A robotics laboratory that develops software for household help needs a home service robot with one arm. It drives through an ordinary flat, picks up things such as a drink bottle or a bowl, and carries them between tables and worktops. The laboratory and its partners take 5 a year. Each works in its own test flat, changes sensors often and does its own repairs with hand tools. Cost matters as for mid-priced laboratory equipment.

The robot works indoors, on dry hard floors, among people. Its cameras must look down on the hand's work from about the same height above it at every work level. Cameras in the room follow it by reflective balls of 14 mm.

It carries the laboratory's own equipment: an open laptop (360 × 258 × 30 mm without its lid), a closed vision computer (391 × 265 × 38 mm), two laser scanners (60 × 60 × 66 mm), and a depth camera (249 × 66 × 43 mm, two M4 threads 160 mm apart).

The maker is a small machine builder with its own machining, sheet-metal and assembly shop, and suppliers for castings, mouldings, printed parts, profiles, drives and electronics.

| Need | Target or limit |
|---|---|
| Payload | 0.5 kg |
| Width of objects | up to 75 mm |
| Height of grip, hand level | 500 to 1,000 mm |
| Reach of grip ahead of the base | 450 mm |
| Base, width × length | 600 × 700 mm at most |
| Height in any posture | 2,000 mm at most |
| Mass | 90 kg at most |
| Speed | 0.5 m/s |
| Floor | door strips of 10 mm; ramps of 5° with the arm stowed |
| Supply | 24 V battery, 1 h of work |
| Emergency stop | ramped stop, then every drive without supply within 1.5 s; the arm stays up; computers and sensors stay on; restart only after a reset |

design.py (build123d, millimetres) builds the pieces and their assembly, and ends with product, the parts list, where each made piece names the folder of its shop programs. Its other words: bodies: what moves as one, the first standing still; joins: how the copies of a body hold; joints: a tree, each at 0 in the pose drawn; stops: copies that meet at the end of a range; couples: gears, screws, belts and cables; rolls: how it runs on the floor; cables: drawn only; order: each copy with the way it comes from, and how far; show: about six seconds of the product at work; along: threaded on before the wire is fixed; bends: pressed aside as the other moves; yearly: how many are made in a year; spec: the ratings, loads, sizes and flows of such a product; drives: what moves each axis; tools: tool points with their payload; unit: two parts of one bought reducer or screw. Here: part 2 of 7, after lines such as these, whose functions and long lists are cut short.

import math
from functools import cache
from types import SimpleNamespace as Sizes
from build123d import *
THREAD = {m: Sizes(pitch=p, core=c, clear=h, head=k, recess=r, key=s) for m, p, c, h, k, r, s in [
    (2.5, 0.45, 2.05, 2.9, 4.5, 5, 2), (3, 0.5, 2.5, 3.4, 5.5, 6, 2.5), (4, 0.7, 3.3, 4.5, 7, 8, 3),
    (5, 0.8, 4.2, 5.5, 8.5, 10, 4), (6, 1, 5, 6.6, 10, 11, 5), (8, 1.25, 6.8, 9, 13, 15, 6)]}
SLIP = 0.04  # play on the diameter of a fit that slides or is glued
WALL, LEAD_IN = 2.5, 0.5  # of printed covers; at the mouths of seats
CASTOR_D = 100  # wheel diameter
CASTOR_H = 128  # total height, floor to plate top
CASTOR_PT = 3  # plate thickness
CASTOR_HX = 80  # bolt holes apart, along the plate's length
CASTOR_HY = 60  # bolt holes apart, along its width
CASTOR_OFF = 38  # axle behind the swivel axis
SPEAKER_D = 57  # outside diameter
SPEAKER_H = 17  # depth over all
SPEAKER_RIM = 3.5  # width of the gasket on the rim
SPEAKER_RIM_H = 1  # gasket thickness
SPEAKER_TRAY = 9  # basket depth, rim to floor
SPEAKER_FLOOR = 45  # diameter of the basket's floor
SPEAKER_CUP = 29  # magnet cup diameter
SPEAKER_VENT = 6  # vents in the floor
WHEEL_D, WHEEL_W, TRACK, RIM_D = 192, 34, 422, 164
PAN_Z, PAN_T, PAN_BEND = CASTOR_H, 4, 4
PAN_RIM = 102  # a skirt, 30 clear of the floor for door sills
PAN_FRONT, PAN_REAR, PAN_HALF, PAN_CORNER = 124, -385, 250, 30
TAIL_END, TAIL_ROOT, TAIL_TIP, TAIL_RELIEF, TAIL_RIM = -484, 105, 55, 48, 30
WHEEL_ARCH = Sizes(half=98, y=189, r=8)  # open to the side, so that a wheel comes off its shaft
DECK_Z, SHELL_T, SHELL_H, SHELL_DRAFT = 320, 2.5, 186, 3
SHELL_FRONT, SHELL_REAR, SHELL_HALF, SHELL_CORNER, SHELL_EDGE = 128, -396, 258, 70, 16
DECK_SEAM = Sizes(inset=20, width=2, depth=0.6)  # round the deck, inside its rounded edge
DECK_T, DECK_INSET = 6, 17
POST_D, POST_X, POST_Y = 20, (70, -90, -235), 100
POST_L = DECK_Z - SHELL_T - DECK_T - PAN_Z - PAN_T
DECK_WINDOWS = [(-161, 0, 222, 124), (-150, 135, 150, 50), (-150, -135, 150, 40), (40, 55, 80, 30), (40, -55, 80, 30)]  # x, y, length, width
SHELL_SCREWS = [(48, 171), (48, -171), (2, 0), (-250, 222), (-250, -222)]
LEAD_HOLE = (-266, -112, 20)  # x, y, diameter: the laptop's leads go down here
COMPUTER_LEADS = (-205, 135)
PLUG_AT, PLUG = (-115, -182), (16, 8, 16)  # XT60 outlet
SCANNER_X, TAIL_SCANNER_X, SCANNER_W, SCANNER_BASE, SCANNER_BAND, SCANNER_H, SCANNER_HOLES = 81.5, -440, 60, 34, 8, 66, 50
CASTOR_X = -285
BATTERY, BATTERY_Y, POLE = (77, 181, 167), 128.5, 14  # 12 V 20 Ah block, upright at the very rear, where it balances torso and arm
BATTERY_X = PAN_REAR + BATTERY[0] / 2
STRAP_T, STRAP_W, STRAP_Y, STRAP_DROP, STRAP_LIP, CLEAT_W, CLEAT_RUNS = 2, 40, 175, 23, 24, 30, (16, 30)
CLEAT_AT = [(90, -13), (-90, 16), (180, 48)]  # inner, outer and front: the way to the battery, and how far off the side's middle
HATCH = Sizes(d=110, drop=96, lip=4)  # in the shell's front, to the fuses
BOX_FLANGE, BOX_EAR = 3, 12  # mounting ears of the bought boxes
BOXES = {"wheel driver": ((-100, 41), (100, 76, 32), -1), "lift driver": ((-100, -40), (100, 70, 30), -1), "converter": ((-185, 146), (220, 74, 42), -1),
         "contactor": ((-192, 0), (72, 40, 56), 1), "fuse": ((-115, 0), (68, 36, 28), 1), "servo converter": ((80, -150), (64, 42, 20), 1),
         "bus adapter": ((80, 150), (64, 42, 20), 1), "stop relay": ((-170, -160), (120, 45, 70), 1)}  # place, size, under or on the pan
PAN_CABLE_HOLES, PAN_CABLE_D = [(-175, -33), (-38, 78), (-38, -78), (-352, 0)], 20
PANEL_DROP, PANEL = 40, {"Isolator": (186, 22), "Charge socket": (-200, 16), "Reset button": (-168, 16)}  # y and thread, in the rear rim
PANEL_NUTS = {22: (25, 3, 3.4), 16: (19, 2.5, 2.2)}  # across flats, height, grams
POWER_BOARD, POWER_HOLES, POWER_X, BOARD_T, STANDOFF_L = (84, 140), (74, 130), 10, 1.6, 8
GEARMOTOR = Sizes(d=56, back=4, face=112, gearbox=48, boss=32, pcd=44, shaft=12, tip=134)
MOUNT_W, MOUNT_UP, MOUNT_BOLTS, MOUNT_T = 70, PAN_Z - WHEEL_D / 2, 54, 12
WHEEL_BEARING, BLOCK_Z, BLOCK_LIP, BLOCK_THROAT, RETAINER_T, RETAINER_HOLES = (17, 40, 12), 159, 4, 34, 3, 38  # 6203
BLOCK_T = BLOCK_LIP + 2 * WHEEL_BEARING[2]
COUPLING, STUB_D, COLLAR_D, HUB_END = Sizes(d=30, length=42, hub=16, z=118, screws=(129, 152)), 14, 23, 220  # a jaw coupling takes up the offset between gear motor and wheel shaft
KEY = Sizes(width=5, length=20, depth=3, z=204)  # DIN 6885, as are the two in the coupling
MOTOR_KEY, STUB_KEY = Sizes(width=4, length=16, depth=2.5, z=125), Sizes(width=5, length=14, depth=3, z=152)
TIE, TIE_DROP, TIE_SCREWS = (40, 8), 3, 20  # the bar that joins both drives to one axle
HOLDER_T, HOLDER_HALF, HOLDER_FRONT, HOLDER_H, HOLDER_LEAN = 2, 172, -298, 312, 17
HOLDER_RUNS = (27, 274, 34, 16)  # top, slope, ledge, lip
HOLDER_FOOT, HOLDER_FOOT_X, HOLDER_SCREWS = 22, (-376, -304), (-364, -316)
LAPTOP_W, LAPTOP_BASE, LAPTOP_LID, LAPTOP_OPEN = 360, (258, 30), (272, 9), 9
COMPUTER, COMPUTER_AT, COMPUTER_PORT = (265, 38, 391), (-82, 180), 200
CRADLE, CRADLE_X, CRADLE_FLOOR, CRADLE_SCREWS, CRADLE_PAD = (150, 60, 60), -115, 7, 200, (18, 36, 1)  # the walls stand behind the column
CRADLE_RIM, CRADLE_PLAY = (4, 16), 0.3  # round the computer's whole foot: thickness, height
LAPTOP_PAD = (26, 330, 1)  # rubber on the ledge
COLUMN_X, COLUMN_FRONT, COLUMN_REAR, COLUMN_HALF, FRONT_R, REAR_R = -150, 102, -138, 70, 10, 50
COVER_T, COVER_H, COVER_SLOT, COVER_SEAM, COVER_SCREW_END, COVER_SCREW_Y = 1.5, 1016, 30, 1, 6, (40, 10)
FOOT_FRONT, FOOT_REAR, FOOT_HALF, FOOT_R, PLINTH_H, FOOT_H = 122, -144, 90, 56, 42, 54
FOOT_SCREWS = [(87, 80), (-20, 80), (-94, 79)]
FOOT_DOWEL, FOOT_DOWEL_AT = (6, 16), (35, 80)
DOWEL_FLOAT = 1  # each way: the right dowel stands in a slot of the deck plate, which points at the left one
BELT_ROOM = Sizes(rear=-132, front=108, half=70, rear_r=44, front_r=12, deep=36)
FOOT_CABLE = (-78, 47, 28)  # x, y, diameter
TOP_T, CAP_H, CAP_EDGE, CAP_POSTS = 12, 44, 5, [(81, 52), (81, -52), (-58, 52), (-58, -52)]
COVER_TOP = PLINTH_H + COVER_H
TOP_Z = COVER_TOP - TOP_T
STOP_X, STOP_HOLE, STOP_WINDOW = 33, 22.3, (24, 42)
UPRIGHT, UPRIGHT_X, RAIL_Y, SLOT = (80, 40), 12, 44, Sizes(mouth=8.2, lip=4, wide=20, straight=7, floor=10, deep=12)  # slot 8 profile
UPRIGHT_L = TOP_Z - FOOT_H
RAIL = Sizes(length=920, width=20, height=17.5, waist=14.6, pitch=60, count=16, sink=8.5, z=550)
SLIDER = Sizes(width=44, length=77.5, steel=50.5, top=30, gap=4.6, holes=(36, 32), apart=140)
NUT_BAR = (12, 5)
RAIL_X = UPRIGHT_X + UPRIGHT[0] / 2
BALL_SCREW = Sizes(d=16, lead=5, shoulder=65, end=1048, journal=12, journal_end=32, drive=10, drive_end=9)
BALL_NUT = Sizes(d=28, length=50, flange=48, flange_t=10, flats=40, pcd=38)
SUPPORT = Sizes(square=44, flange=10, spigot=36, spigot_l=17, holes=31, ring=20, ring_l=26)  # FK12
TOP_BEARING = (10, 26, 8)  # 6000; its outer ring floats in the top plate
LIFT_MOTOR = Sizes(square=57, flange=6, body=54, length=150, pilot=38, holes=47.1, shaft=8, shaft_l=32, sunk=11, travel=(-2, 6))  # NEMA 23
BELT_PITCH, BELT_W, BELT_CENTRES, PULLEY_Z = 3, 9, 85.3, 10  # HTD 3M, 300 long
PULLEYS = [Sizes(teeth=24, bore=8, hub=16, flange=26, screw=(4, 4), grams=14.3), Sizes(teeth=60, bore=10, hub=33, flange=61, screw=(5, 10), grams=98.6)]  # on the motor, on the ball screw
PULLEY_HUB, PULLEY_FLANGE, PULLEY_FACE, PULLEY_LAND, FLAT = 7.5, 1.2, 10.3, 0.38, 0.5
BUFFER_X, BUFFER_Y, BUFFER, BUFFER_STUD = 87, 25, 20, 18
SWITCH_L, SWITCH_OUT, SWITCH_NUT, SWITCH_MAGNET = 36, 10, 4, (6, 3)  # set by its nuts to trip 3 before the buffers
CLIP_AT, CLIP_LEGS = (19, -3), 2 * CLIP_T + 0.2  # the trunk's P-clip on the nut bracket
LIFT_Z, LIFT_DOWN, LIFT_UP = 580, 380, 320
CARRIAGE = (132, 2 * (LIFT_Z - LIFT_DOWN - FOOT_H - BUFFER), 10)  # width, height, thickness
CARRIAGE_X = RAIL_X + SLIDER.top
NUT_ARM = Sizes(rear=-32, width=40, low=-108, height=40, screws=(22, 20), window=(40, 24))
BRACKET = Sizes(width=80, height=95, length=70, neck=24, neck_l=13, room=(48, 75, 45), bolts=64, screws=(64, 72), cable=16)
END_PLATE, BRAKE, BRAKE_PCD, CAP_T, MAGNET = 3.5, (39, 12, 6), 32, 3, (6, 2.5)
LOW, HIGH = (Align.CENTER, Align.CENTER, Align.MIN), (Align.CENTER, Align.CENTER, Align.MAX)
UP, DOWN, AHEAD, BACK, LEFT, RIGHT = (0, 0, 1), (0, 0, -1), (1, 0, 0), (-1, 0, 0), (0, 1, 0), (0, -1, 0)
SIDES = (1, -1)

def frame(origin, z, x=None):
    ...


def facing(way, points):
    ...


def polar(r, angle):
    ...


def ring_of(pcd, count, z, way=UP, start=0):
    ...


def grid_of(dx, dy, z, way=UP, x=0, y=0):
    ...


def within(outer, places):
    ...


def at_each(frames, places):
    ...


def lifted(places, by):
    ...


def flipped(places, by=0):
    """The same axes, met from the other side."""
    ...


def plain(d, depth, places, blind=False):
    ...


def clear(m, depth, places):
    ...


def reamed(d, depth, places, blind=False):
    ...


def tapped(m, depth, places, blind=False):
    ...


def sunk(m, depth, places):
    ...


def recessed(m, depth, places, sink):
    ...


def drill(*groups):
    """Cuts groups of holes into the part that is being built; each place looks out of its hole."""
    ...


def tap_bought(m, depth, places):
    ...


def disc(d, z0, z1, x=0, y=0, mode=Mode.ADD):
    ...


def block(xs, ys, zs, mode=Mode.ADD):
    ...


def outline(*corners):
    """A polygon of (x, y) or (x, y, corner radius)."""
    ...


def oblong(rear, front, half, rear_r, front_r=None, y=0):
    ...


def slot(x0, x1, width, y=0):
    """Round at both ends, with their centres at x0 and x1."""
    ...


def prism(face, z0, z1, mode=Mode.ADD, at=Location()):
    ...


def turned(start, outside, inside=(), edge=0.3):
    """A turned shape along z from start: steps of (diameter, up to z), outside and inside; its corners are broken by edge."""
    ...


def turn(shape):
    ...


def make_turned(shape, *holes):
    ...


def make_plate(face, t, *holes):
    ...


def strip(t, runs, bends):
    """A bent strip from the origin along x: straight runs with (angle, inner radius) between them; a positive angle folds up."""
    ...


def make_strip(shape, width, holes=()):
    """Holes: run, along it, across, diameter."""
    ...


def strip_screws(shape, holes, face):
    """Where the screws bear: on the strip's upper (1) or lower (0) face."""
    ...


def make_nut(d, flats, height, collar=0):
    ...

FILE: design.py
def make_speaker_basket():
    a, b, g = SPEAKER_D / 2 - SPEAKER_RIM - 0.8, SPEAKER_FLOOR / 2, -SPEAKER_RIM_H
    with BuildPart() as basket:
        with BuildSketch(Plane.XZ):  # 0.5 mm sheet, pressed to a tray with a flat rim
            with BuildLine():
                Polyline((0, -SPEAKER_TRAY), (b, -SPEAKER_TRAY), (a, g), (SPEAKER_D / 2, g), (SPEAKER_D / 2, g - 0.5), (a + 0.5, g - 0.5), (b + 0.4, -SPEAKER_TRAY - 0.5), (0, -SPEAKER_TRAY - 0.5), close=True)
            make_face()
        revolve(axis=Axis.Z)
        with PolarLocations((SPEAKER_CUP + SPEAKER_FLOOR) / 4, 6):
            Cylinder(SPEAKER_VENT / 2, 100, mode=Mode.SUBTRACT)
        with Locations((0, 0, -SPEAKER_H)):
            Cylinder(SPEAKER_CUP / 2, SPEAKER_H - SPEAKER_TRAY, align=(Align.CENTER, Align.CENTER, Align.MIN))  # the magnet in its cup
        fillet(basket.edges().group_by(Axis.Z)[0], 0.5)
    return basket.part


def make_speaker_cone():
    a, g, c = SPEAKER_D / 2 - SPEAKER_RIM, -SPEAKER_RIM_H, SPEAKER_CUP * 0.36
    roll, low = 0.07 * SPEAKER_D, -SPEAKER_TRAY + 0.6
    with BuildPart() as cone:
        with BuildSketch(Plane.XZ):  # rim, roll, cone and dome: one curve drawn twice, 0.25 mm apart
            with BuildLine():
                for up in (0, 0.25):
                    Line((a - 0.02, g + up), (a - 0.8, g + up))
                    ThreePointArc((a - 0.8, g + up), (a - 0.8 - roll / 2, g + up + 0.1 * roll), (a - 0.8 - roll, g + up))
                    Line((a - 0.8 - roll, g + up), (c, low + up))
                    ThreePointArc((c, low + up), (c / 2, low + up + 0.19 * c), (0, low + up + 0.25 * c))
                Line((a - 0.02, g), (a - 0.02, g + 0.25))
                Line((0, low + 0.25 * c), (0, low + 0.25 * c + 0.25))
            make_face()
        revolve(axis=Axis.Z)
    return cone.part


def make_speaker_gasket():
    with BuildPart() as gasket:
        Cylinder(SPEAKER_D / 2, SPEAKER_RIM_H, align=(Align.CENTER, Align.CENTER, Align.MAX))
        Cylinder(SPEAKER_D / 2 - SPEAKER_RIM, SPEAKER_RIM_H, align=(Align.CENTER, Align.CENTER, Align.MAX), mode=Mode.SUBTRACT)
    return gasket.part


def make_speaker_terminals():
    wide = (SPEAKER_FLOOR - SPEAKER_CUP) / 2 - 0.6
    with BuildPart() as terminals:
        with Locations((0, -(SPEAKER_FLOOR + SPEAKER_CUP) / 4, -SPEAKER_TRAY - 0.5)):
            Box(SPEAKER_CUP * 0.38, wide, 0.6, align=(Align.CENTER, Align.CENTER, Align.MAX))
        with Locations((-SPEAKER_CUP * 0.1, -(SPEAKER_FLOOR + SPEAKER_CUP) / 4, -SPEAKER_TRAY - 1.1), (SPEAKER_CUP * 0.1, -(SPEAKER_FLOOR + SPEAKER_CUP) / 4, -SPEAKER_TRAY - 1.1)):
            Cylinder(min(wide, SPEAKER_CUP * 0.2) * 0.4, 0.2, align=(Align.CENTER, Align.CENTER, Align.MAX))  # solder
    return terminals.part


# ---- Wheel drives
DRIVES = [frame((0, 0, WHEEL_D / 2), (0, side, 0), (-side, 0, 0)) for side in SIDES]  # left, right
MOUNT_OUTLINE = outline((-MOUNT_W / 2, MOUNT_UP), (-MOUNT_W / 2, -MOUNT_UP, 12), (MOUNT_W / 2, -MOUNT_UP, 12), (MOUNT_W / 2, MOUNT_UP))
MOTOR_SCREWS = clear(5, MOUNT_T, ring_of(GEARMOTOR.pcd, 4, MOUNT_T, start=45))
MOTOR_PILOT = plain(GEARMOTOR.boss + 0.1, MOUNT_T, [Pos(0, 0, MOUNT_T)])
MOUNT_TAPS, BLOCK_TAPS = [tapped(6, 15, facing(LEFT, [(side * MOUNT_BOLTS / 2, MOUNT_UP, t / 2) for side in SIDES]), True) for t in (MOUNT_T, BLOCK_T)]
TIE_LEVELS = [side * TIE_SCREWS / 2 - TIE_DROP for side in SIDES]
MOUNT_TIE_TAPS, BLOCK_TIE_TAPS = [tapped(6, 9.5, [frame((side * MOUNT_W / 2, y, t / 2), (side, 0, 0)) for side in SIDES for y in TIE_LEVELS], True) for t in (MOUNT_T, BLOCK_T)]
TIE_AT = frame((MOUNT_W / 2, 0, WHEEL_D / 2), AHEAD, LEFT)
TIE_OUTLINE = oblong(-BLOCK_Z - BLOCK_T, BLOCK_Z + BLOCK_T, TIE[0] / 2, 4, y=-TIE_DROP)
TIE_HOLES = clear(6, TIE[1], [Pos(side * x, y, TIE[1]) for side in SIDES for x in (GEARMOTOR.face + MOUNT_T / 2, BLOCK_Z + BLOCK_T / 2) for y in TIE_LEVELS])
RETAINER_TAPS = tapped(4, 9, grid_of(RETAINER_HOLES, RETAINER_HOLES, BLOCK_T), True)
RETAINER_SCREWS = clear(4, RETAINER_T, grid_of(RETAINER_HOLES, RETAINER_HOLES, RETAINER_T))
RETAINER_THROAT = plain(BLOCK_THROAT, RETAINER_T, [Pos(0, 0, RETAINER_T)])
RETAINER_OUTLINE = oblong(-RETAINER_HOLES / 2 - 7, RETAINER_HOLES / 2 + 7, RETAINER_HOLES / 2 + 7, 7)
COUPLING_END = COUPLING.z + COUPLING.length
WHEEL_SHAFT = turned(COUPLING_END - COUPLING.hub, [(STUB_D, COUPLING_END), (COLLAR_D, BLOCK_Z + BLOCK_LIP), (WHEEL_BEARING[0], HUB_END - 0.5)], edge=0.5)
SHAFT_END_TAP = tapped(8, 16, [Pos(0, 0, WHEEL_SHAFT.end)], True)
COUPLED = [(GEARMOTOR.shaft, MOTOR_KEY), (STUB_D, STUB_KEY)]
KEY_AT, MOTOR_KEY_AT, STUB_KEY_AT = [frame((0, d / 2 - key.depth, key.z), LEFT, UP) for d, key in [(WHEEL_BEARING[0], KEY), *COUPLED]]
COUPLING_TAPS = facing(RIGHT, [(0, -COUPLING.d / 2, z) for z in COUPLING.screws])


def make_motor_bracket():
    return make_plate(MOUNT_OUTLINE, MOUNT_T, MOTOR_PILOT, MOTOR_SCREWS, MOUNT_TAPS, MOUNT_TIE_TAPS)


def make_axle_tie():
    return make_plate(TIE_OUTLINE, TIE[1], TIE_HOLES)


def make_bearing_block():
    with BuildPart() as part:
        prism(MOUNT_OUTLINE, 0, BLOCK_T)
        disc(BLOCK_THROAT, 0, BLOCK_T, mode=Mode.SUBTRACT)
        disc(WHEEL_BEARING[1], BLOCK_LIP, BLOCK_T, mode=Mode.SUBTRACT)
        lead_in(WHEEL_BEARING[1], BLOCK_T)
        drill(RETAINER_TAPS, BLOCK_TAPS, BLOCK_TIE_TAPS)
    return part.part


def lead_in(d, z, way=UP, x=0, y=0):
    with Locations(frame((x, y, z), way)):
        Cone(d / 2, d / 2 + LEAD_IN, LEAD_IN, align=HIGH, mode=Mode.SUBTRACT)


def make_bearing_retainer():
    return make_plate(RETAINER_OUTLINE, RETAINER_T, RETAINER_THROAT, RETAINER_SCREWS)


def make_key(key):
    with BuildPart() as part:
        prism(slot(-key.length / 2 + key.width / 2, key.length / 2 - key.width / 2, key.width), 0, key.width)
    return part.part


def make_wheel_shaft():
    with BuildPart() as shaft:
        turn(WHEEL_SHAFT)
        drill(SHAFT_END_TAP)
        add(KEY_AT * make_key(KEY), mode=Mode.SUBTRACT)
        add(STUB_KEY_AT * make_key(STUB_KEY), mode=Mode.SUBTRACT)
    return shaft.part


def make_coupling():
    """Two keyed hubs; their jaws and the spider between them are drawn as a waist."""
    c = COUPLING
    with BuildPart() as coupling:
        turn(turned(c.z, [(c.d, c.z + c.hub), (c.d - 1, COUPLING_END - c.hub), (c.d, COUPLING_END)], edge=0.4))
        for (d, key), span in zip(COUPLED, [(c.z, c.z + c.hub + 1), (COUPLING_END - c.hub - 1, COUPLING_END)]):
            disc(d, *span, mode=Mode.SUBTRACT)
            block((-key.width / 2, key.width / 2), (0, d / 2 - key.depth + key.width + 0.3), span, Mode.SUBTRACT)
        tap_bought(4, c.d / 2, COUPLING_TAPS)
    return coupling.part


def make_gearmotor_case():
    g = GEARMOTOR
    with BuildPart() as case:
        turn(turned(g.back, [(g.d - 10, g.back + 14), (g.d - 2, g.face - g.gearbox), (g.d, g.face), (g.boss, g.face + 3)], edge=0.8))
        disc(g.shaft + 0.2, g.face - 10, g.face + 3, mode=Mode.SUBTRACT)
        tap_bought(5, 10, ring_of(g.pcd, 4, g.face, start=45))
    return case.part


def make_gearmotor_shaft():
    g = GEARMOTOR
    with BuildPart() as shaft:
        turn(turned(g.face - 10, [(g.shaft, g.tip)], edge=0.5))
        add(MOTOR_KEY_AT * make_key(MOTOR_KEY), mode=Mode.SUBTRACT)
    return shaft.part


def make_wheel_hub():
    inner, outer, mid = TRACK / 2 - WHEEL_W / 2 + 2, TRACK / 2 + WHEEL_W / 2 - 2, TRACK / 2
    with BuildPart() as hub:
        turn(turned(BLOCK_Z + BLOCK_T, [(COLLAR_D, inner), (44, HUB_END)], [(WHEEL_BEARING[0], HUB_END)], 0.5))
        disc(RIM_D - 4, mid - 3, mid + 3)
        turn(turned(inner, [(RIM_D, outer)], [(RIM_D - 10, outer)]))
        disc(WHEEL_BEARING[0], inner, HUB_END, mode=Mode.SUBTRACT)
        drill(plain(36, 6, ring_of(100, 5, mid + 3)))
        block((-KEY.width / 2, KEY.width / 2), (0, WHEEL_BEARING[0] / 2 + 2.3), (BLOCK_Z, HUB_END), Mode.SUBTRACT)
    return hub.part


def make_tyre():
    with BuildPart() as tyre:
        disc(WHEEL_D, (TRACK - WHEEL_W) / 2, (TRACK + WHEEL_W) / 2)
        fillet(tyre.edges().filter_by(GeomType.CIRCLE), 8)
        disc(RIM_D, 0, TRACK, mode=Mode.SUBTRACT)
    return tyre.part


CASTOR_AT = Pos(CASTOR_X, 0, PAN_Z)
CASTOR_HUB_AT = frame((-CASTOR_OFF, 0, CASTOR_D / 2 - CASTOR_H), LEFT)
CASTOR_BOLTS = grid_of(CASTOR_HX, CASTOR_HY, -CASTOR_PT, DOWN)


# ---- Chassis; origin over the axle's middle, on the pan's underside
PAN_AT, PAN_TOP = Pos(0, 0, PAN_Z), PAN_Z + PAN_T
PAN_SIDE = [(PAN_FRONT, PAN_HALF - PAN_CORNER), (PAN_FRONT - PAN_CORNER, PAN_HALF), (PAN_REAR + PAN_CORNER, PAN_HALF), (PAN_REAR, PAN_HALF - PAN_CORNER), (PAN_REAR, TAIL_ROOT), (TAIL_END, TAIL_TIP)]


def inset(corners, by):
    """The corners of a counter-clockwise polygon, moved inward."""
    points = [Vector(c) for c in corners]
    inward = [Vector(UP).cross(b - a).normalized() for a, b in zip(points, points[1:] + points[:1])]
    return [p + (m + n) * (by / (1 + m.dot(n))) for p, m, n in zip(points, inward[-1:] + inward, inward)]


PAN_FLAT = inset(PAN_SIDE + [(x, -y) for x, y in PAN_SIDE[::-1]], PAN_T + PAN_BEND)


def pan_edges():
    """Each edge's corner, and its rim's two ends and depth; the rims stop short of the wheel arches, and of the tail's roots, where they would cross in the flat."""
    def short(p):
        return Vector(-WHEEL_ARCH.half - 1, p.Y) if abs(p.X) < WHEEL_ARCH.half else p
    root = [abs(p.Y) < TAIL_ROOT + 10 and p.X > TAIL_END + 20 for p in PAN_FLAT]
    for k, corner in enumerate(PAN_FLAT):
        n = (k + 1) % len(PAN_FLAT)
        along = (PAN_FLAT[n] - corner).normalized()
        a, b = corner + along * (TAIL_RELIEF if root[k] else 1), PAN_FLAT[n] - along * (TAIL_RELIEF if root[n] else 1)
        cut_by_arch = 0 < min(corner.X, PAN_FLAT[n].X) < WHEEL_ARCH.half  # the front corners have no rim
        yield corner, short(a), short(b), 0 if cut_by_arch else TAIL_RIM if min(corner.X, PAN_FLAT[n].X) < PAN_REAR else PAN_RIM


BATTERIES = [Pos(BATTERY_X, side * BATTERY_Y, PAN_TOP) for side in SIDES]
STRAP = strip(STRAP_T, (STRAP_DROP + BATTERY[2] - STRAP_T, BATTERY[0] - 2 * STRAP_T, STRAP_LIP), [(-90, STRAP_T)] * 2)  # from the rear rim, hooked over the battery
STRAP_HOLES = [(0, 7, side * (STRAP_W / 2 - 8), THREAD[4].clear) for side in SIDES]
STRAPS = [frame((PAN_REAR, side * STRAP_Y, PAN_TOP - STRAP_DROP), BACK, UP) for side in SIDES]
CLEAT, CLEAT_HOLES = strip(STRAP_T, CLEAT_RUNS, [(90, STRAP_T)]), [(0, CLEAT_RUNS[0] / 2 - 1, 0, THREAD[4].clear)]
CLEATS = [at * (Pos(0, -side * off) if way == 180 else Pos(off, 0)) * Rot(0, 0, side * way) * Pos(-BATTERY[way != 180] / 2 - 2 * STRAP_T - CLEAT_RUNS[0], 0, 0) for at, side in zip(BATTERIES, SIDES) for way, off in CLEAT_AT]
STRAP_SCREWS, CLEAT_SCREWS = at_each(STRAPS, strip_screws(STRAP, STRAP_HOLES, 1)), at_each(CLEATS, strip_screws(CLEAT, CLEAT_HOLES, 1))
BOX_AT = {name: frame((*at, PAN_TOP if side > 0 else PAN_Z), (0, 0, side), AHEAD) for name, (at, _, side) in BOXES.items()}
BOX_HOLES = {name: [Pos(side * (size[0] - BOX_EAR) / 2, 0, BOX_FLANGE) for side in SIDES] for name, (_, size, _) in BOXES.items()}
BOX_SCREWS = [BOX_AT[name] * p for name in BOXES for p in BOX_HOLES[name]]
DRIVE_SCREWS = [d * Pos(0, 0, z) * p * Pos(0, 0, PAN_T) for d in DRIVES for z, taps in ((GEARMOTOR.face, MOUNT_TAPS), (BLOCK_Z, BLOCK_TAPS)) for p in taps.places]
POSTS = [Pos(x, side * POST_Y, PAN_TOP) for x in POST_X for side in SIDES]
POWER_POSTS = grid_of(*POWER_HOLES, PAN_TOP, x=POWER_X)
SCANNERS = [Pos(SCANNER_X, 0, DECK_Z), frame((TAIL_SCANNER_X, 0, PAN_Z), DOWN, BACK)]  # the second hangs under the tail
SCANNER_SCREWS = recessed(3, SCANNER_BASE, [Pos(side * SCANNER_HOLES / 2, side * SCANNER_HOLES / 2, SCANNER_BASE) for side in SIDES], SCANNER_BASE - 8)
REAR_PANEL = {name: frame((PAN_REAR, y, PAN_TOP - PANEL_DROP), BACK) for name, (y, _) in PANEL.items()}


def over(places, z):
    """The same places in plan, on a plate's upper face."""
    return [Pos(p.position.X, p.position.Y, z) for p in places]


PAN_CUTS = [clear(6, PAN_T, over(DRIVE_SCREWS + POSTS, PAN_T)), clear(8, PAN_T, over(within(CASTOR_AT, CASTOR_BOLTS), PAN_T)), plain(PAN_CABLE_D, PAN_T, [Pos(x, y, PAN_T) for x, y in PAN_CABLE_HOLES])]
PAN_TAPS = [tapped(4, PAN_T, over(CLEAT_SCREWS + BOX_SCREWS, PAN_T) + within(PAN_AT.inverse(), lifted(STRAP_SCREWS, -STRAP_T))), tapped(3, PAN_T, over(POWER_POSTS + within(SCANNERS[1], SCANNER_SCREWS.places), PAN_T))]
PAN_ARCHES = [oblong(-WHEEL_ARCH.half, WHEEL_ARCH.half, WHEEL_W + 2, WHEEL_ARCH.r, y=side * (WHEEL_ARCH.y + WHEEL_W + 2)) for side in SIDES]
PAN_PANEL_HOLES = [plain(d + 0.3, PAN_T, [PAN_AT.inverse() * REAR_PANEL[name]]) for name, (_, d) in PANEL.items()]


def make_chassis_pan():
    with BuildPart() as pan:
        prism(outline(*[(p.X, p.Y) for p in PAN_FLAT]), 0, PAN_T)
        for _, a, b, depth in (edge for edge in pan_edges() if edge[-1]):
            rim = strip(PAN_T, (1, depth - PAN_T - PAN_BEND), [(-90, PAN_BEND)])
            extrude(frame(a, UP, (b - a).cross(Vector(UP))) * Pos(-rim.runs[0], 0, 0) * rim.section, amount=(b - a).length, dir=b - a)
        for opening in PAN_ARCHES:
            prism(opening, 0, PAN_T, Mode.SUBTRACT)
        drill(*PAN_CUTS, *PAN_TAPS, *PAN_PANEL_HOLES)
    return pan.part


POST = turned(0, [(POST_D, POST_L)], edge=0.5)
POST_TAPS = tapped(6, 15, [Pos(0, 0, POST_L), frame((0, 0, 0), DOWN)], True)


def make_deck_post():
    return make_turned(POST, POST_TAPS)


def make_battery():
    with BuildPart() as battery:
        prism(oblong(-BATTERY[0] / 2, BATTERY[0] / 2, BATTERY[1] / 2, 3), 0, BATTERY[2])
        chamfer(battery.edges().group_by(Axis.Z)[-1], 1.4)
        for side in SIDES:  # the poles stand in recesses, below the lid
            block((BATTERY[0] / 2 - POLE, BATTERY[0]), (side * (BATTERY[1] / 2 - POLE - 4), side * BATTERY[1]), (BATTERY[2] - POLE, BATTERY[2]), Mode.SUBTRACT)
            block((BATTERY[0] / 2 - 4, BATTERY[0] / 2 - 2), (side * (BATTERY[1] / 2 - POLE - 1), side * (BATTERY[1] / 2 - 3)), (BATTERY[2] - POLE, BATTERY[2] - 2))
    return battery.part


def make_battery_strap():
    return make_strip(STRAP, STRAP_W, STRAP_HOLES)


def make_battery_cleat():
    return make_strip(CLEAT, CLEAT_W, CLEAT_HOLES)


def make_box(name):
    """A bought driver, converter, adapter, relay, contactor or fuse holder on two ears."""
    length, width, height = BOXES[name][1]
    with BuildPart() as box:
        prism(oblong(-length / 2, length / 2, width / 2, 3), 0, BOX_FLANGE)
        prism(oblong(BOX_EAR - length / 2, length / 2 - BOX_EAR, width / 2, 3), BOX_FLANGE, height)
        with Locations((0, 0, height)):
            with GridLocations(0, 8, 1, int(width // 8) - 1):
                Box(length - 2 * BOX_EAR - 12, 3, 6, mode=Mode.SUBTRACT)
        drill(clear(4, BOX_FLANGE, BOX_HOLES[name]))
    return box.part


def make_panel_part(name):
    """The isolator with its grip, the socket or the button's barrel, each in one panel hole."""
    d = PANEL[name][1]
    head, height = (d + 2, 2) if name == "Reset button" else (d + 8, 4)
    with BuildPart() as part:
        turn(turned(-26, [(d - 2, -15), (d, 0), (head, height)]))
        if name == "Isolator":
            block((-d / 2 - 2, d / 2 + 2), (-3, 3), (height, 18))
        else:
            disc(d - 3.8, -6, height, mode=Mode.SUBTRACT)
    return part.part


def make_panel_nut(name):
    d = PANEL[name][1]
    return make_nut(d, *PANEL_NUTS[d][:2])


POWER_BOARD_HOLES = plain(3.2, BOARD_T, grid_of(*POWER_HOLES, BOARD_T))


def make_power_board():
    return make_plate(oblong(-POWER_BOARD[0] / 2, POWER_BOARD[0] / 2, POWER_BOARD[1] / 2, 3), BOARD_T, POWER_BOARD_HOLES)


def make_scanner_base():
    return make_plate(oblong(-SCANNER_W / 2, SCANNER_W / 2, SCANNER_W / 2, 3), SCANNER_BASE, SCANNER_SCREWS)


def make_scanner_tier(z0, z1, edge):
    half = SCANNER_W / 2 - 3
    with BuildPart() as tier:
        prism(oblong(-half, half, half, 18), z0, z1)
        fillet(tier.edges().group_by(Axis.Z)[-1], edge)
    return tier.part


# ---- Laptop holder, computers
TRAY = strip(HOLDER_T, HOLDER_RUNS, [(a, HOLDER_T) for a in (90 - HOLDER_LEAN, -90, -90)])
TRAY_W = 2 * (HOLDER_HALF - HOLDER_T)
TRAY_AT = frame((HOLDER_FRONT, 0, DECK_Z + HOLDER_H), DOWN, BACK)
SLOPE_FOOT = TRAY_AT * TRAY.frames[1] * Pos(HOLDER_RUNS[1] + HOLDER_T, 0, 0)  # where slope and ledge meet
HOLDER_FOOT_STRIP = strip(HOLDER_T, (1, HOLDER_FOOT), [(90, HOLDER_T)])
HOLDER_FOOT_HOLES = [(x - HOLDER_FRONT, 2 * HOLDER_T + HOLDER_FOOT / 2) for x in HOLDER_SCREWS]
HOLDER_SIDES = [frame((HOLDER_FRONT, side * (HOLDER_HALF - HOLDER_T), DECK_Z), (0, side, 0), (-side, 0, 0)) for side in SIDES]
HOLDER_BOLTS = [Pos(HOLDER_FRONT + x, side * (HOLDER_HALF - HOLDER_T + out), DECK_Z + HOLDER_T) for side in SIDES for x, out in HOLDER_FOOT_HOLES]


def holder_corners():
    """The side plate's corners, from the holder's front and the deck."""
    top = (TRAY_AT * Pos(HOLDER_RUNS[0] + 2 * HOLDER_T * math.tan(math.radians(45 - HOLDER_LEAN / 2)), 0, 0)).position
    knee, toe = SLOPE_FOOT.position, (SLOPE_FOOT * Pos(0, 0, -HOLDER_RUNS[2] - 3 * HOLDER_T)).position
    top, knee, toe = [(p.X - HOLDER_FRONT, p.Z - DECK_Z) for p in (top, knee, toe)]
    return [(0, 2 * HOLDER_T), (0, HOLDER_H), (*top, 4), knee, (*toe, 2), (toe[0] - 8, 2 * HOLDER_T, 6)]


def make_laptop_tray():
    return make_strip(TRAY, TRAY_W)


def make_holder_side(side):
    """The right side for side = -1, its mirror image for 1; the foot folds outward."""
    with BuildPart() as part:
        prism(outline(*holder_corners()), 0, HOLDER_T)
        root = frame((HOLDER_FOOT_X[0] - HOLDER_FRONT, 2 * HOLDER_T + HOLDER_FOOT_STRIP.runs[0], 0), UP, RIGHT)
        extrude(root * HOLDER_FOOT_STRIP.section, amount=HOLDER_FOOT_X[1] - HOLDER_FOOT_X[0], dir=AHEAD)
        drill(clear(4, HOLDER_T, facing(LEFT, [(x, HOLDER_T, out) for x, out in HOLDER_FOOT_HOLES])))
        if side > 0:
            mirror(about=Plane.YZ, mode=Mode.REPLACE)
    return part.part


LEDGE_AT = SLOPE_FOOT * Rot(0, 180, 0)
LAPTOP_AT, LAPTOP_PAD_AT = LEDGE_AT * Pos(LAPTOP_PAD[2], 0, 0), LEDGE_AT * frame((0, 0, LAPTOP_BASE[1] / 2 + 1), AHEAD, UP)
LAPTOP_PAD_OUTLINE = oblong(-LAPTOP_PAD[0] / 2, LAPTOP_PAD[0] / 2, LAPTOP_PAD[1] / 2, 2)


def make_laptop_pad():
    return make_plate(LAPTOP_PAD_OUTLINE, LAPTOP_PAD[2])

def make_laptop_base():
    with BuildPart() as base:
        prism(oblong(0, LAPTOP_BASE[0], LAPTOP_W / 2, 8), 0, LAPTOP_BASE[1])
        chamfer(base.edges().group_by(Axis.Z)[0], 2.5)
        block((110, 220), (-160, 160), (LAPTOP_BASE[1] - 1, LAPTOP_BASE[1]), Mode.SUBTRACT)
        block((25, 90), (-50, 50), (LAPTOP_BASE[1] - 0.6, LAPTOP_BASE[1]), Mode.SUBTRACT)
    return base.part


def make_laptop_lid():
    hinge = Pos(LAPTOP_BASE[0] - 24, 0, LAPTOP_BASE[1] + 4) * Rot(0, -LAPTOP_OPEN, 0)
    with BuildPart() as lid:
        prism(oblong(-8, LAPTOP_LID[0] - 8, LAPTOP_W / 2, 8), 0, LAPTOP_LID[1], at=hinge)
        prism(oblong(16, LAPTOP_LID[0] - 24, LAPTOP_W / 2 - 10, 1), LAPTOP_LID[1] - 1, LAPTOP_LID[1], Mode.SUBTRACT, hinge)
        for side in SIDES:
            block((LAPTOP_BASE[0] - 28, LAPTOP_BASE[0] - 8), (side * 110, side * 150), (LAPTOP_BASE[1], LAPTOP_BASE[1] + 8))
    return lid.part


CRADLE_AT, COMPUTER_PLACE = Pos(*COMPUTER_AT, DECK_Z), Pos(*COMPUTER_AT, DECK_Z + CRADLE_FLOOR + CRADLE_PAD[2])
CRADLE_PADS = within(CRADLE_AT, [Pos(side * (COMPUTER[0] - CRADLE_PAD[0] - 10) / 2, 0, CRADLE_FLOOR) for side in SIDES])
CRADLE_PAD_OUTLINE = oblong(-CRADLE_PAD[0] / 2, CRADLE_PAD[0] / 2, CRADLE_PAD[1] / 2, 2)
CRADLE_HOLES = sunk(4, CRADLE_FLOOR, [Pos(side * CRADLE_SCREWS / 2, 0, CRADLE_FLOOR) for side in SIDES])
USB_AT = frame((COMPUTER[0] / 2, 0, COMPUTER_PORT), AHEAD, UP)
SHELL_BOLTS = [Pos(x, y, DECK_Z) for x, y in SHELL_SCREWS]


def make_computer_cradle():
    length, half, walls = COMPUTER[0] / 2 + CRADLE_PLAY, COMPUTER[1] / 2 + CRADLE_PLAY, CRADLE_X - COMPUTER_AT[0]
    with BuildPart() as cradle:
        prism(oblong(-length - CRADLE_RIM[0], length + CRADLE_RIM[0], half + CRADLE_RIM[0], 4), 0, CRADLE_RIM[1])
        prism(oblong(walls - CRADLE[0] / 2, walls + CRADLE[0] / 2, CRADLE[1] / 2, 4), 0, CRADLE[2])
        block((-length, length), (-half, half), (CRADLE_FLOOR, CRADLE[2]), Mode.SUBTRACT)
        chamfer(cradle.edges().filter_by(Axis.X).group_by(Axis.Z)[-1].sort_by(Axis.Y)[1:3], 2)
        drill(plain(9, 3, flipped(within(CRADLE_AT.inverse(), SHELL_BOLTS[:1]))))  # over a screw of the shell
        drill(CRADLE_HOLES)
    return cradle.part


def make_cradle_pad():
    return make_plate(CRADLE_PAD_OUTLINE, CRADLE_PAD[2])


def make_computer():
    with BuildPart() as computer:
        prism(oblong(-COMPUTER[0] / 2, COMPUTER[0] / 2, COMPUTER[2] / 2, 8, y=COMPUTER[2] / 2), -COMPUTER[1] / 2, COMPUTER[1] / 2, at=Plane.XZ.location)
        chamfer(computer.edges().group_by(Axis.Y)[0] + computer.edges().group_by(Axis.Y)[-1], 2)
        with Locations(USB_AT):
            Box(12, 4.5, 18, mode=Mode.SUBTRACT)
    return computer.part


def make_usb_plug():
    with BuildPart() as plug:
        block((-6, 6), (-2.25, 2.25), (-9, 0))
        prism(oblong(-8, 8, 4, 2), 0, 26)
        disc(7, 26, 36)
    return plug.part


PLUG_OUTLINE = oblong(-PLUG[0] / 2, PLUG[0] / 2, PLUG[1] / 2, 3)


def make_outlet():
    with BuildPart() as outlet:
        prism(PLUG_OUTLINE, -SHELL_T - 4, 0)
        prism(oblong(-PLUG[0] / 2 - 4, PLUG[0] / 2 + 4, PLUG[1] / 2 + 2, 3), 0, PLUG[2])
    return outlet.part


# ---- Deck and shell
COLUMN = Pos(COLUMN_X, 0, DECK_Z - SHELL_T)
FOOT_BOLTS = recessed(6, PLINTH_H, [Pos(x, side * y, PLINTH_H) for x, y in FOOT_SCREWS for side in SIDES], 6.5)  # sunk, so that the covers go on over them
FOOT_DOWELS = reamed(FOOT_DOWEL[0], FOOT_DOWEL[1] - DECK_T, facing(DOWN, [(FOOT_DOWEL_AT[0], side * FOOT_DOWEL_AT[1], 0) for side in SIDES]), True)
DECK_DOWELS = over(within(COLUMN, FOOT_DOWELS.places), DECK_T)
DECK_DOWEL_HOLE = reamed(FOOT_DOWEL[0], DECK_T, DECK_DOWELS[:1])
DECK_DOWEL_SLOT = DECK_DOWELS[1] * Pos(0, 0, -DECK_T) * Rot(0, 0, 90) * slot(-DOWEL_FLOAT, DOWEL_FLOAT, FOOT_DOWEL[0] + SLIP)
HATCH_AT = Pos(SHELL_FRONT + HATCH.drop * math.tan(math.radians(SHELL_DRAFT)), 0, SHELL_H - HATCH.drop) * Rot(0, 90 - SHELL_DRAFT, 0)
HATCH_HOLE = plain(HATCH.d, SHELL_T + 2, lifted([HATCH_AT], 1))
DECK_M4, DECK_M3 = SHELL_BOLTS + HOLDER_BOLTS + within(CRADLE_AT, CRADLE_HOLES.places), within(SCANNERS[0], SCANNER_SCREWS.places)
DECK_OUTLINE = oblong(SHELL_REAR + DECK_INSET, SHELL_FRONT - DECK_INSET, SHELL_HALF - DECK_INSET, SHELL_CORNER - DECK_INSET)
DECK_OPENINGS = [oblong(x - a / 2, x + a / 2, b / 2, 10, y=y) for x, y, a, b in DECK_WINDOWS]
DECK_CUTS = plain(LEAD_HOLE[2] + 4, DECK_T, [Pos(*LEAD_HOLE[:2], DECK_T), Pos(*PLUG_AT, DECK_T), Pos(SCANNER_X, 0, DECK_T)])
DECK_POST_HOLES = sunk(6, DECK_T, over(POSTS, DECK_T))
DECK_TAPS = [tapped(m, DECK_T, over(places, DECK_T)) for m, places in ((6, within(COLUMN, FOOT_BOLTS.places)), (4, DECK_M4), (3, DECK_M3))]
SHELL_HOLES = [clear(4, SHELL_T, over(DECK_M4, SHELL_H)), clear(3, SHELL_T, over(DECK_M3, SHELL_H)), plain(LEAD_HOLE[2], SHELL_T, [Pos(*LEAD_HOLE[:2], SHELL_H), Pos(SCANNER_X, 0, SHELL_H), Pos(*COMPUTER_LEADS, SHELL_H)])]
SHELL_OPENINGS = [oblong(COLUMN_X + FOOT_REAR - 1, COLUMN_X + FOOT_FRONT + 1, FOOT_HALF + 1, FOOT_R + 1, FRONT_R + 1), Pos(*PLUG_AT) * PLUG_OUTLINE]


def make_deck_plate():
    with BuildPart() as deck:
        prism(DECK_OUTLINE, 0, DECK_T)
        for opening in (*DECK_OPENINGS, DECK_DOWEL_SLOT):
            prism(opening, 0, DECK_T, Mode.SUBTRACT)
        drill(DECK_CUTS, DECK_POST_HOLES, DECK_DOWEL_HOLE, *DECK_TAPS)
    return deck.part


def shell_body(wall, below=0):
    def level(z):
        out = (SHELL_H - z) * math.tan(math.radians(SHELL_DRAFT)) - wall
        return Pos(0, 0, z) * oblong(SHELL_REAR - out, SHELL_FRONT + out, SHELL_HALF + out, SHELL_CORNER + out)
    with BuildPart() as body:
        loft([level(-below), level(SHELL_H - wall)], ruled=True)
        fillet(body.edges().group_by(Axis.Z)[-1], SHELL_EDGE - wall)
    return body.part


def deck_outline(by):
    return oblong(SHELL_REAR + by, SHELL_FRONT - by, SHELL_HALF - by, SHELL_CORNER - by)


def make_base_shell():
    """The fuses are reached through its hatch; for batteries and belt it slides up the column."""
    with BuildPart() as shell:
        add(shell_body(0))
        add(shell_body(SHELL_T, 1), mode=Mode.SUBTRACT)
        for opening in SHELL_OPENINGS:
            prism(opening, SHELL_H - 2 * SHELL_T, SHELL_H, Mode.SUBTRACT)
        prism(deck_outline(DECK_SEAM.inset - DECK_SEAM.width / 2) - deck_outline(DECK_SEAM.inset + DECK_SEAM.width / 2), SHELL_H - DECK_SEAM.depth, SHELL_H, Mode.SUBTRACT)
        drill(*SHELL_HOLES, HATCH_HOLE)
    return shell.part


def make_hatch_plug():
    lip = HATCH.d + 2 * HATCH.lip
    return make_turned(turned(-SHELL_T - 2, [(lip - HATCH.lip, -SHELL_T), (HATCH.d - 0.4, 0), (lip, 2)], [(HATCH.d - 6, 0), (0, 2)], 0.8))


# ---- Column
COLUMN_INSIDE = oblong(COLUMN_REAR + COVER_T, COLUMN_FRONT - COVER_T, COLUMN_HALF - COVER_T - 0.3, REAR_R, FRONT_R)
FOOT_OUTLINE = oblong(FOOT_REAR, FOOT_FRONT, FOOT_HALF, FOOT_R, FRONT_R)
BELT_ROOM_OUTLINE = oblong(BELT_ROOM.rear, BELT_ROOM.front, BELT_ROOM.half, BELT_ROOM.rear_r, BELT_ROOM.front_r)
MOTOR_TRAVEL = [x - BELT_CENTRES for x in LIFT_MOTOR.travel]  # toward the screw to lay the belt on, away to tighten it
MOTOR_SEAT, MOTOR_WAY = oblong(MOTOR_TRAVEL[0] - LIFT_MOTOR.square / 2, MOTOR_TRAVEL[1] + LIFT_MOTOR.square / 2, LIFT_MOTOR.square / 2 + 0.5, 6.5), slot(*MOTOR_TRAVEL, LIFT_MOTOR.pilot + 1)
MOTOR_SLOTS, MOTOR_SLOT_W = [([x + i * LIFT_MOTOR.holes / 2 for x in MOTOR_TRAVEL], k * LIFT_MOTOR.holes / 2) for i in SIDES for k in SIDES], 5
MOTOR_Z = FOOT_H - LIFT_MOTOR.sunk
CORES = [(UPRIGHT_X + end * UPRIGHT[1] / 2, side * RAIL_Y) for end in SIDES for side in SIDES]
FOOT_UPRIGHT_BOLTS = clear(8, FOOT_H - BELT_ROOM.deep, facing(DOWN, [(*c, BELT_ROOM.deep) for c in CORES]))
SUPPORT_TAPS = tapped(4, 12, grid_of(SUPPORT.holes, SUPPORT.holes, FOOT_H), True)
FOOT_BORES = [plain(d, FOOT_H - BELT_ROOM.deep, [Pos(x, y, FOOT_H)]) for x, y, d in ((0, 0, SUPPORT.spigot), FOOT_CABLE)]
PULLEY_KEY_HOLE = plain(5, FOOT_HALF - BELT_ROOM.half, facing(LEFT, [(0, FOOT_HALF, PULLEY_Z + PULLEY_HUB / 2)]))


def cover_taps(z):
    return tapped(4, 9, [frame((x, side * y, z), way) for x, y, way in zip((COLUMN_FRONT - COVER_T, COLUMN_REAR + COVER_T), COVER_SCREW_Y, (AHEAD, BACK)) for side in SIDES], True)


def end_stop_holes(z, depth):
    """For two buffers and the limit switch between them."""
    return [tapped(6, depth, [Pos(BUFFER_X, side * BUFFER_Y, z) for side in SIDES]), plain(8.5, depth, [Pos(BUFFER_X, 0, z)])]


FOOT_COVER_TAPS, FOOT_STOP_HOLES = cover_taps(PLINTH_H + COVER_SCREW_END), end_stop_holes(FOOT_H, FOOT_H - BELT_ROOM.deep)
TOP_COVER_TAPS, TOP_STOP_HOLES = cover_taps(TOP_T - COVER_SCREW_END), end_stop_holes(TOP_T, TOP_T)
TOP_UPRIGHT_BOLTS = clear(8, TOP_T, [Pos(*c, TOP_T) for c in CORES])
TOP_CAP_TAPS = tapped(4, TOP_T, [Pos(*p, TOP_T) for p in CAP_POSTS])
TOP_BRAKE_TAPS = tapped(2.5, 6, ring_of(BRAKE_PCD, 3, TOP_T, start=60), True)
TOP_WINDOWS = [oblong(STOP_X - STOP_WINDOW[0] / 2, STOP_X + STOP_WINDOW[0] / 2, STOP_WINDOW[1] / 2, 4), oblong(-118, -72, 30, 14)]


def make_column_foot():
    with BuildPart() as foot:
        prism(FOOT_OUTLINE, 0, PLINTH_H)
        prism(COLUMN_INSIDE, PLINTH_H, FOOT_H)
        prism(BELT_ROOM_OUTLINE, 0, BELT_ROOM.deep, Mode.SUBTRACT)
        prism(MOTOR_SEAT, MOTOR_Z, FOOT_H, Mode.SUBTRACT)
        for face in (MOTOR_WAY, *[slot(*ends, MOTOR_SLOT_W, y) for ends, y in MOTOR_SLOTS]):
            prism(face, BELT_ROOM.deep, MOTOR_Z, Mode.SUBTRACT)
        drill(FOOT_BOLTS, FOOT_DOWELS, FOOT_UPRIGHT_BOLTS, SUPPORT_TAPS, *FOOT_BORES, *FOOT_STOP_HOLES, FOOT_COVER_TAPS, PULLEY_KEY_HOLE)
        lead_in(SUPPORT.spigot, FOOT_H)
    return foot.part


def make_top_plate():
    with BuildPart() as plate:
        prism(COLUMN_INSIDE, 0, TOP_T)
        for window in TOP_WINDOWS:
            prism(window, 0, TOP_T, Mode.SUBTRACT)
        disc(TOP_BEARING[1], 0, TOP_T, mode=Mode.SUBTRACT)
        lead_in(TOP_BEARING[1], TOP_T)
        drill(TOP_UPRIGHT_BOLTS, TOP_CAP_TAPS, TOP_BRAKE_TAPS, *TOP_STOP_HOLES, TOP_COVER_TAPS)
    return plate.part


def upright_section():
    """Outline and voids of the 40 x 80 profile, as corner lists."""
    a, b, s = UPRIGHT[0] / 2, UPRIGHT[1] / 2, SLOT
    half = [(s.mouth / 2, 0), (s.mouth / 2, s.lip), (s.wide / 2, s.lip), (s.wide / 2, s.straight), (s.floor / 2, s.deep)]
    groove = [(-u, v) for u, v in half] + half[::-1]
    side = [(-a, -b), *[(x + u, v - b) for x in (-b, b) for u, v in groove], (a, -b), *[(a - v, u) for u, v in groove]]
    middle = [(-7.5, -17.5), (7.5, -17.5), (7.5, -12), (13, -6.5), (13, 6.5), (7.5, 12), (7.5, 17.5), (-7.5, 17.5), (-7.5, 12), (-13, 6.5), (-13, -6.5), (-7.5, -12)]
    corners = [[(i * (a - u), k * (b - v)) for u, v in ((2, 2), (8, 2), (8, 8), (2, 8))] for i in SIDES for k in SIDES]
    return side + [(-x, -y) for x, y in side], [middle, *corners]


UPRIGHT_CORES = plain(THREAD[8].core, UPRIGHT_L, [Pos(side * UPRIGHT[1] / 2, 0, UPRIGHT_L) for side in SIDES])
UPRIGHT_TAPS = tapped(8, 22, UPRIGHT_CORES.places + flipped(UPRIGHT_CORES.places, UPRIGHT_L), True)


def make_upright():
    outer, voids = upright_section()
    with BuildPart() as upright:
        prism(outline(*outer), 0, UPRIGHT_L)
        for void in voids:
            prism(outline(*void), 0, UPRIGHT_L, Mode.SUBTRACT)
        drill(UPRIGHT_CORES, UPRIGHT_TAPS)
    return upright.part


RAILS = [COLUMN * frame((RAIL_X, side * RAIL_Y, RAIL.z), AHEAD, UP) for side in SIDES]
RAIL_HOLES = [Pos((k - (RAIL.count - 1) / 2) * RAIL.pitch, 0, 0) for k in range(RAIL.count)]
NUT_BAR_TAPS = tapped(5, NUT_BAR[1], lifted(RAIL_HOLES, NUT_BAR[1]))
SLIDERS = [rail * Pos(LIFT_Z - RAIL.z + end * SLIDER.apart / 2, 0, 0) for rail in RAILS for end in SIDES]
SLIDER_TAPS = grid_of(*SLIDER.holes, SLIDER.top)


def make_nut_bar():
    return make_plate(oblong(-RAIL.length / 2, RAIL.length / 2, NUT_BAR[0] / 2, 0), NUT_BAR[1], NUT_BAR_TAPS)


def rail_section(play):
    w, n, h = RAIL.width / 2 + play, RAIL.waist / 2 + play, RAIL.height
    half = [(w, 0), (w, 0.45 * h), (n, 0.58 * h), (n, 0.68 * h), (w, 0.8 * h), (w, h + play)]
    return outline(*half, *[(-y, z) for y, z in half[::-1]])


def make_rail():
    with BuildPart() as rail:
        prism(rail_section(0), -RAIL.length / 2, RAIL.length / 2, at=Plane.YZ.location)
        drill(recessed(5, RAIL.height, lifted(RAIL_HOLES, RAIL.height), RAIL.sink))
    return rail.part


def make_slider():
    s = SLIDER
    with BuildPart() as slider:
        block((-s.steel / 2, s.steel / 2), (-s.width / 2, s.width / 2), (s.gap, s.top))
        block((-s.length / 2, s.length / 2), (1 - s.width / 2, s.width / 2 - 1), (s.gap, s.top - 1))
        prism(rail_section(0.05), -s.length, s.length, Mode.SUBTRACT, Plane.YZ.location)
        tap_bought(5, 6, SLIDER_TAPS)
    return slider.part


def make_ball_screw():
    s = BALL_SCREW
    shape = turned(s.drive_end, [(s.drive, s.journal_end), (s.journal, s.shoulder), (s.d, s.end), (TOP_BEARING[0], s.end + TOP_BEARING[2] + 1), (BRAKE[2] - SLIP, COVER_TOP + BRAKE[1] - 2)], edge=0.5)
    with BuildPart() as screw:
        turn(shape)
        block((-s.d, s.d), (BRAKE[2] / 2 - FLAT - SLIP / 2, s.d), (COVER_TOP, shape.end), Mode.SUBTRACT)  # for the brake that holds the carriage if the belt fails
        block((-s.d, s.d), (s.drive / 2 - FLAT, s.d), (0, PULLEY_Z + PULLEY_HUB), Mode.SUBTRACT)
    return screw.part


NUT_AT = COLUMN * Pos(0, 0, LIFT_Z + NUT_ARM.low)
NUT_SCREWS = clear(5, BALL_NUT.flange_t, ring_of(BALL_NUT.pcd, 4, -BALL_NUT.flange_t, DOWN, 45))


def make_ball_nut():
    n = BALL_NUT
    with BuildPart() as nut:
        turn(turned(-n.flange_t, [(n.flange, 0), (n.d, n.length - n.flange_t)], [(BALL_SCREW.d + 0.4, n.length - n.flange_t)], 0.6))
        block((-n.flange, n.flange), (-n.flats / 2, n.flats / 2), (-n.length, n.length), Mode.INTERSECT)
        drill(NUT_SCREWS)
    return nut.part


SUPPORT_SCREWS = clear(4, SUPPORT.flange, grid_of(SUPPORT.holes, SUPPORT.holes, SUPPORT.flange))


def make_screw_support():
    s = SUPPORT
    with BuildPart() as support:
        prism(oblong(-s.square / 2, s.square / 2, s.square / 2, 5), 0, s.flange)
        turn(turned(-s.spigot_l, [(s.spigot - SLIP, 0)], edge=0.6))
        disc(s.ring + 0.4, -s.spigot_l, s.flange, mode=Mode.SUBTRACT)
        disc(s.ring + 6, -s.spigot_l, 2 - s.spigot_l, mode=Mode.SUBTRACT)
        drill(SUPPORT_SCREWS)
    return support.part


LIFT_MOTOR_AT = COLUMN * Pos(-BELT_CENTRES, 0, MOTOR_Z)
LIFT_MOTOR_SCREWS = clear(4, LIFT_MOTOR.flange, grid_of(LIFT_MOTOR.holes, LIFT_MOTOR.holes, LIFT_MOTOR.flange))


def make_lift_motor():
    m = LIFT_MOTOR
    with BuildPart() as motor:
        turn(turned(-2, [(m.pilot, 0), (m.body, 0.6 * m.length), (m.body - 2, 0.85 * m.length), (m.body - 8, m.length)], edge=0.8))
        prism(oblong(-m.square / 2, m.square / 2, m.square / 2, 6.5), 0, m.flange)
        disc(m.shaft + 0.2, -2, 10, mode=Mode.SUBTRACT)
        drill(LIFT_MOTOR_SCREWS)
    return motor.part


def make_lift_motor_shaft():
    m = LIFT_MOTOR
    with BuildPart() as shaft:
        turn(turned(-m.shaft_l, [(m.shaft, 10)]))
        block((-m.shaft, m.shaft), (m.shaft / 2 - FLAT, m.shaft), (-m.shaft_l, PULLEY_Z + PULLEY_HUB - MOTOR_Z), Mode.SUBTRACT)
    return shaft.part


def pulley_r(teeth):
    return teeth * BELT_PITCH / (2 * math.pi) - PULLEY_LAND


def hub_screws(radii, z):
    """Two set screws at right angles, the first along y."""
    return [frame((0, radii[0], z), LEFT), frame((radii[1], 0, z), AHEAD)]


def make_pulley(p):
    r, low = pulley_r(p.teeth), PULLEY_HUB + PULLEY_FLANGE
    high = low + PULLEY_FACE
    with BuildPart() as pulley:
        turn(turned(0, [(p.hub, PULLEY_HUB), (p.flange, low), (2 * r, high), (p.flange, high + PULLEY_FLANGE)], [(p.bore, high + PULLEY_FLANGE)], 0))
        with Locations((0, 0, low)):
            with PolarLocations(r, p.teeth):
                Box(2.5, 1.9, PULLEY_FACE, align=LOW, mode=Mode.SUBTRACT)
        tap_bought(p.screw[0], (p.hub - p.bore) / 2 + 1, hub_screws([p.hub / 2] * 2, PULLEY_HUB / 2))
    return pulley.part


def make_belt():
    """The belt's back on both pulleys; its teeth are left off."""
    def loop(out):
        small, large = [pulley_r(p.teeth) + out for p in PULLEYS]
        touch = 90 + math.degrees(math.asin((large - small) / BELT_CENTRES))
        a, b = [Vector(polar(r, touch)) + Vector(x, 0) for r, x in ((small, -BELT_CENTRES), (large, 0))]
        c, d = Vector(b.X, -b.Y), Vector(a.X, -a.Y)
        return Face(Wire([Edge.make_line(a, b), Edge.make_three_point_arc(b, (large, 0), c), Edge.make_line(c, d), Edge.make_three_point_arc(d, (-BELT_CENTRES - small, 0), a)]))
    with BuildPart() as belt:
        prism(loop(1.2), -BELT_W / 2, BELT_W / 2)
        prism(loop(0), -BELT_W / 2, BELT_W / 2, Mode.SUBTRACT)
    return belt.part


COLUMN_ENDS = [COLUMN * Pos(BUFFER_X, 0, FOOT_H), COLUMN * frame((BUFFER_X, 0, TOP_Z), DOWN, AHEAD)]

SWITCH_NUTS = [p for at, t in zip(COLUMN_ENDS, (FOOT_H - BELT_ROOM.deep, TOP_T)) for p in (at, *flipped([at], t))]


def make_buffer():
    return make_turned(turned(-BUFFER_STUD, [(6, 0), (BUFFER, BUFFER)], edge=0.6))


def make_limit_switch():
    return make_turned(turned(SWITCH_OUT - SWITCH_L, [(8, SWITCH_OUT)]))


# ---- Carriage; in the plate x runs across, y up and z forward
CARRIAGE_AT = COLUMN * frame((CARRIAGE_X, 0, LIFT_Z), AHEAD, LEFT)
BRACKET_AT = CARRIAGE_AT * Pos(0, 0, CARRIAGE[2])
CARRIAGE_OUTLINE = oblong(-CARRIAGE[0] / 2, CARRIAGE[0] / 2, CARRIAGE[1] / 2, 6)
CARRIAGE_SCREWS = clear(5, CARRIAGE[2], over([CARRIAGE_AT.inverse() * s * p for s in SLIDERS for p in SLIDER_TAPS], CARRIAGE[2]))
NUT_ARM_SCREWS = clear(5, CARRIAGE[2], grid_of(*NUT_ARM.screws, CARRIAGE[2], y=NUT_ARM.low + NUT_ARM.height / 2))
BRACKET_TAPS = tapped(8, 18, facing(DOWN, [(0, side * BRACKET.bolts / 2, 0) for side in SIDES]), True)
CARRIAGE_BOLTS = clear(8, CARRIAGE[2], BRACKET_TAPS.places)
CARRIAGE_CABLE = plain(BRACKET.cable, CARRIAGE[2], [Pos(0, 0, CARRIAGE[2])])
CARRIAGE_MAGNETS = plain(SWITCH_MAGNET[0] + 0.1, SWITCH_MAGNET[1], [frame((0, side * CARRIAGE[1] / 2, CARRIAGE[2] / 2), (0, side, 0)) for side in SIDES], True)
NUT_ARM_OUTLINE = oblong(NUT_ARM.rear, CARRIAGE_X, NUT_ARM.width / 2, 6, 0)
NUT_ARM_BORE, NUT_ARM_WINDOW = BALL_NUT.d + 0.5, oblong(24, 24 + NUT_ARM.window[0], NUT_ARM.window[1] / 2, 9)
NUT_TAPS = tapped(5, 12, lifted(NUT_SCREWS.places, -BALL_NUT.flange_t), True)
NUT_ARM_TAPS = tapped(5, 12, [NUT_AT.inverse() * CARRIAGE_AT * p * Pos(0, 0, -CARRIAGE[2]) for p in NUT_ARM_SCREWS.places], True)
CLIP_TAP = tapped(4, 10.5, [frame((*CLIP_AT, NUT_ARM.height), UP, RIGHT)], True)
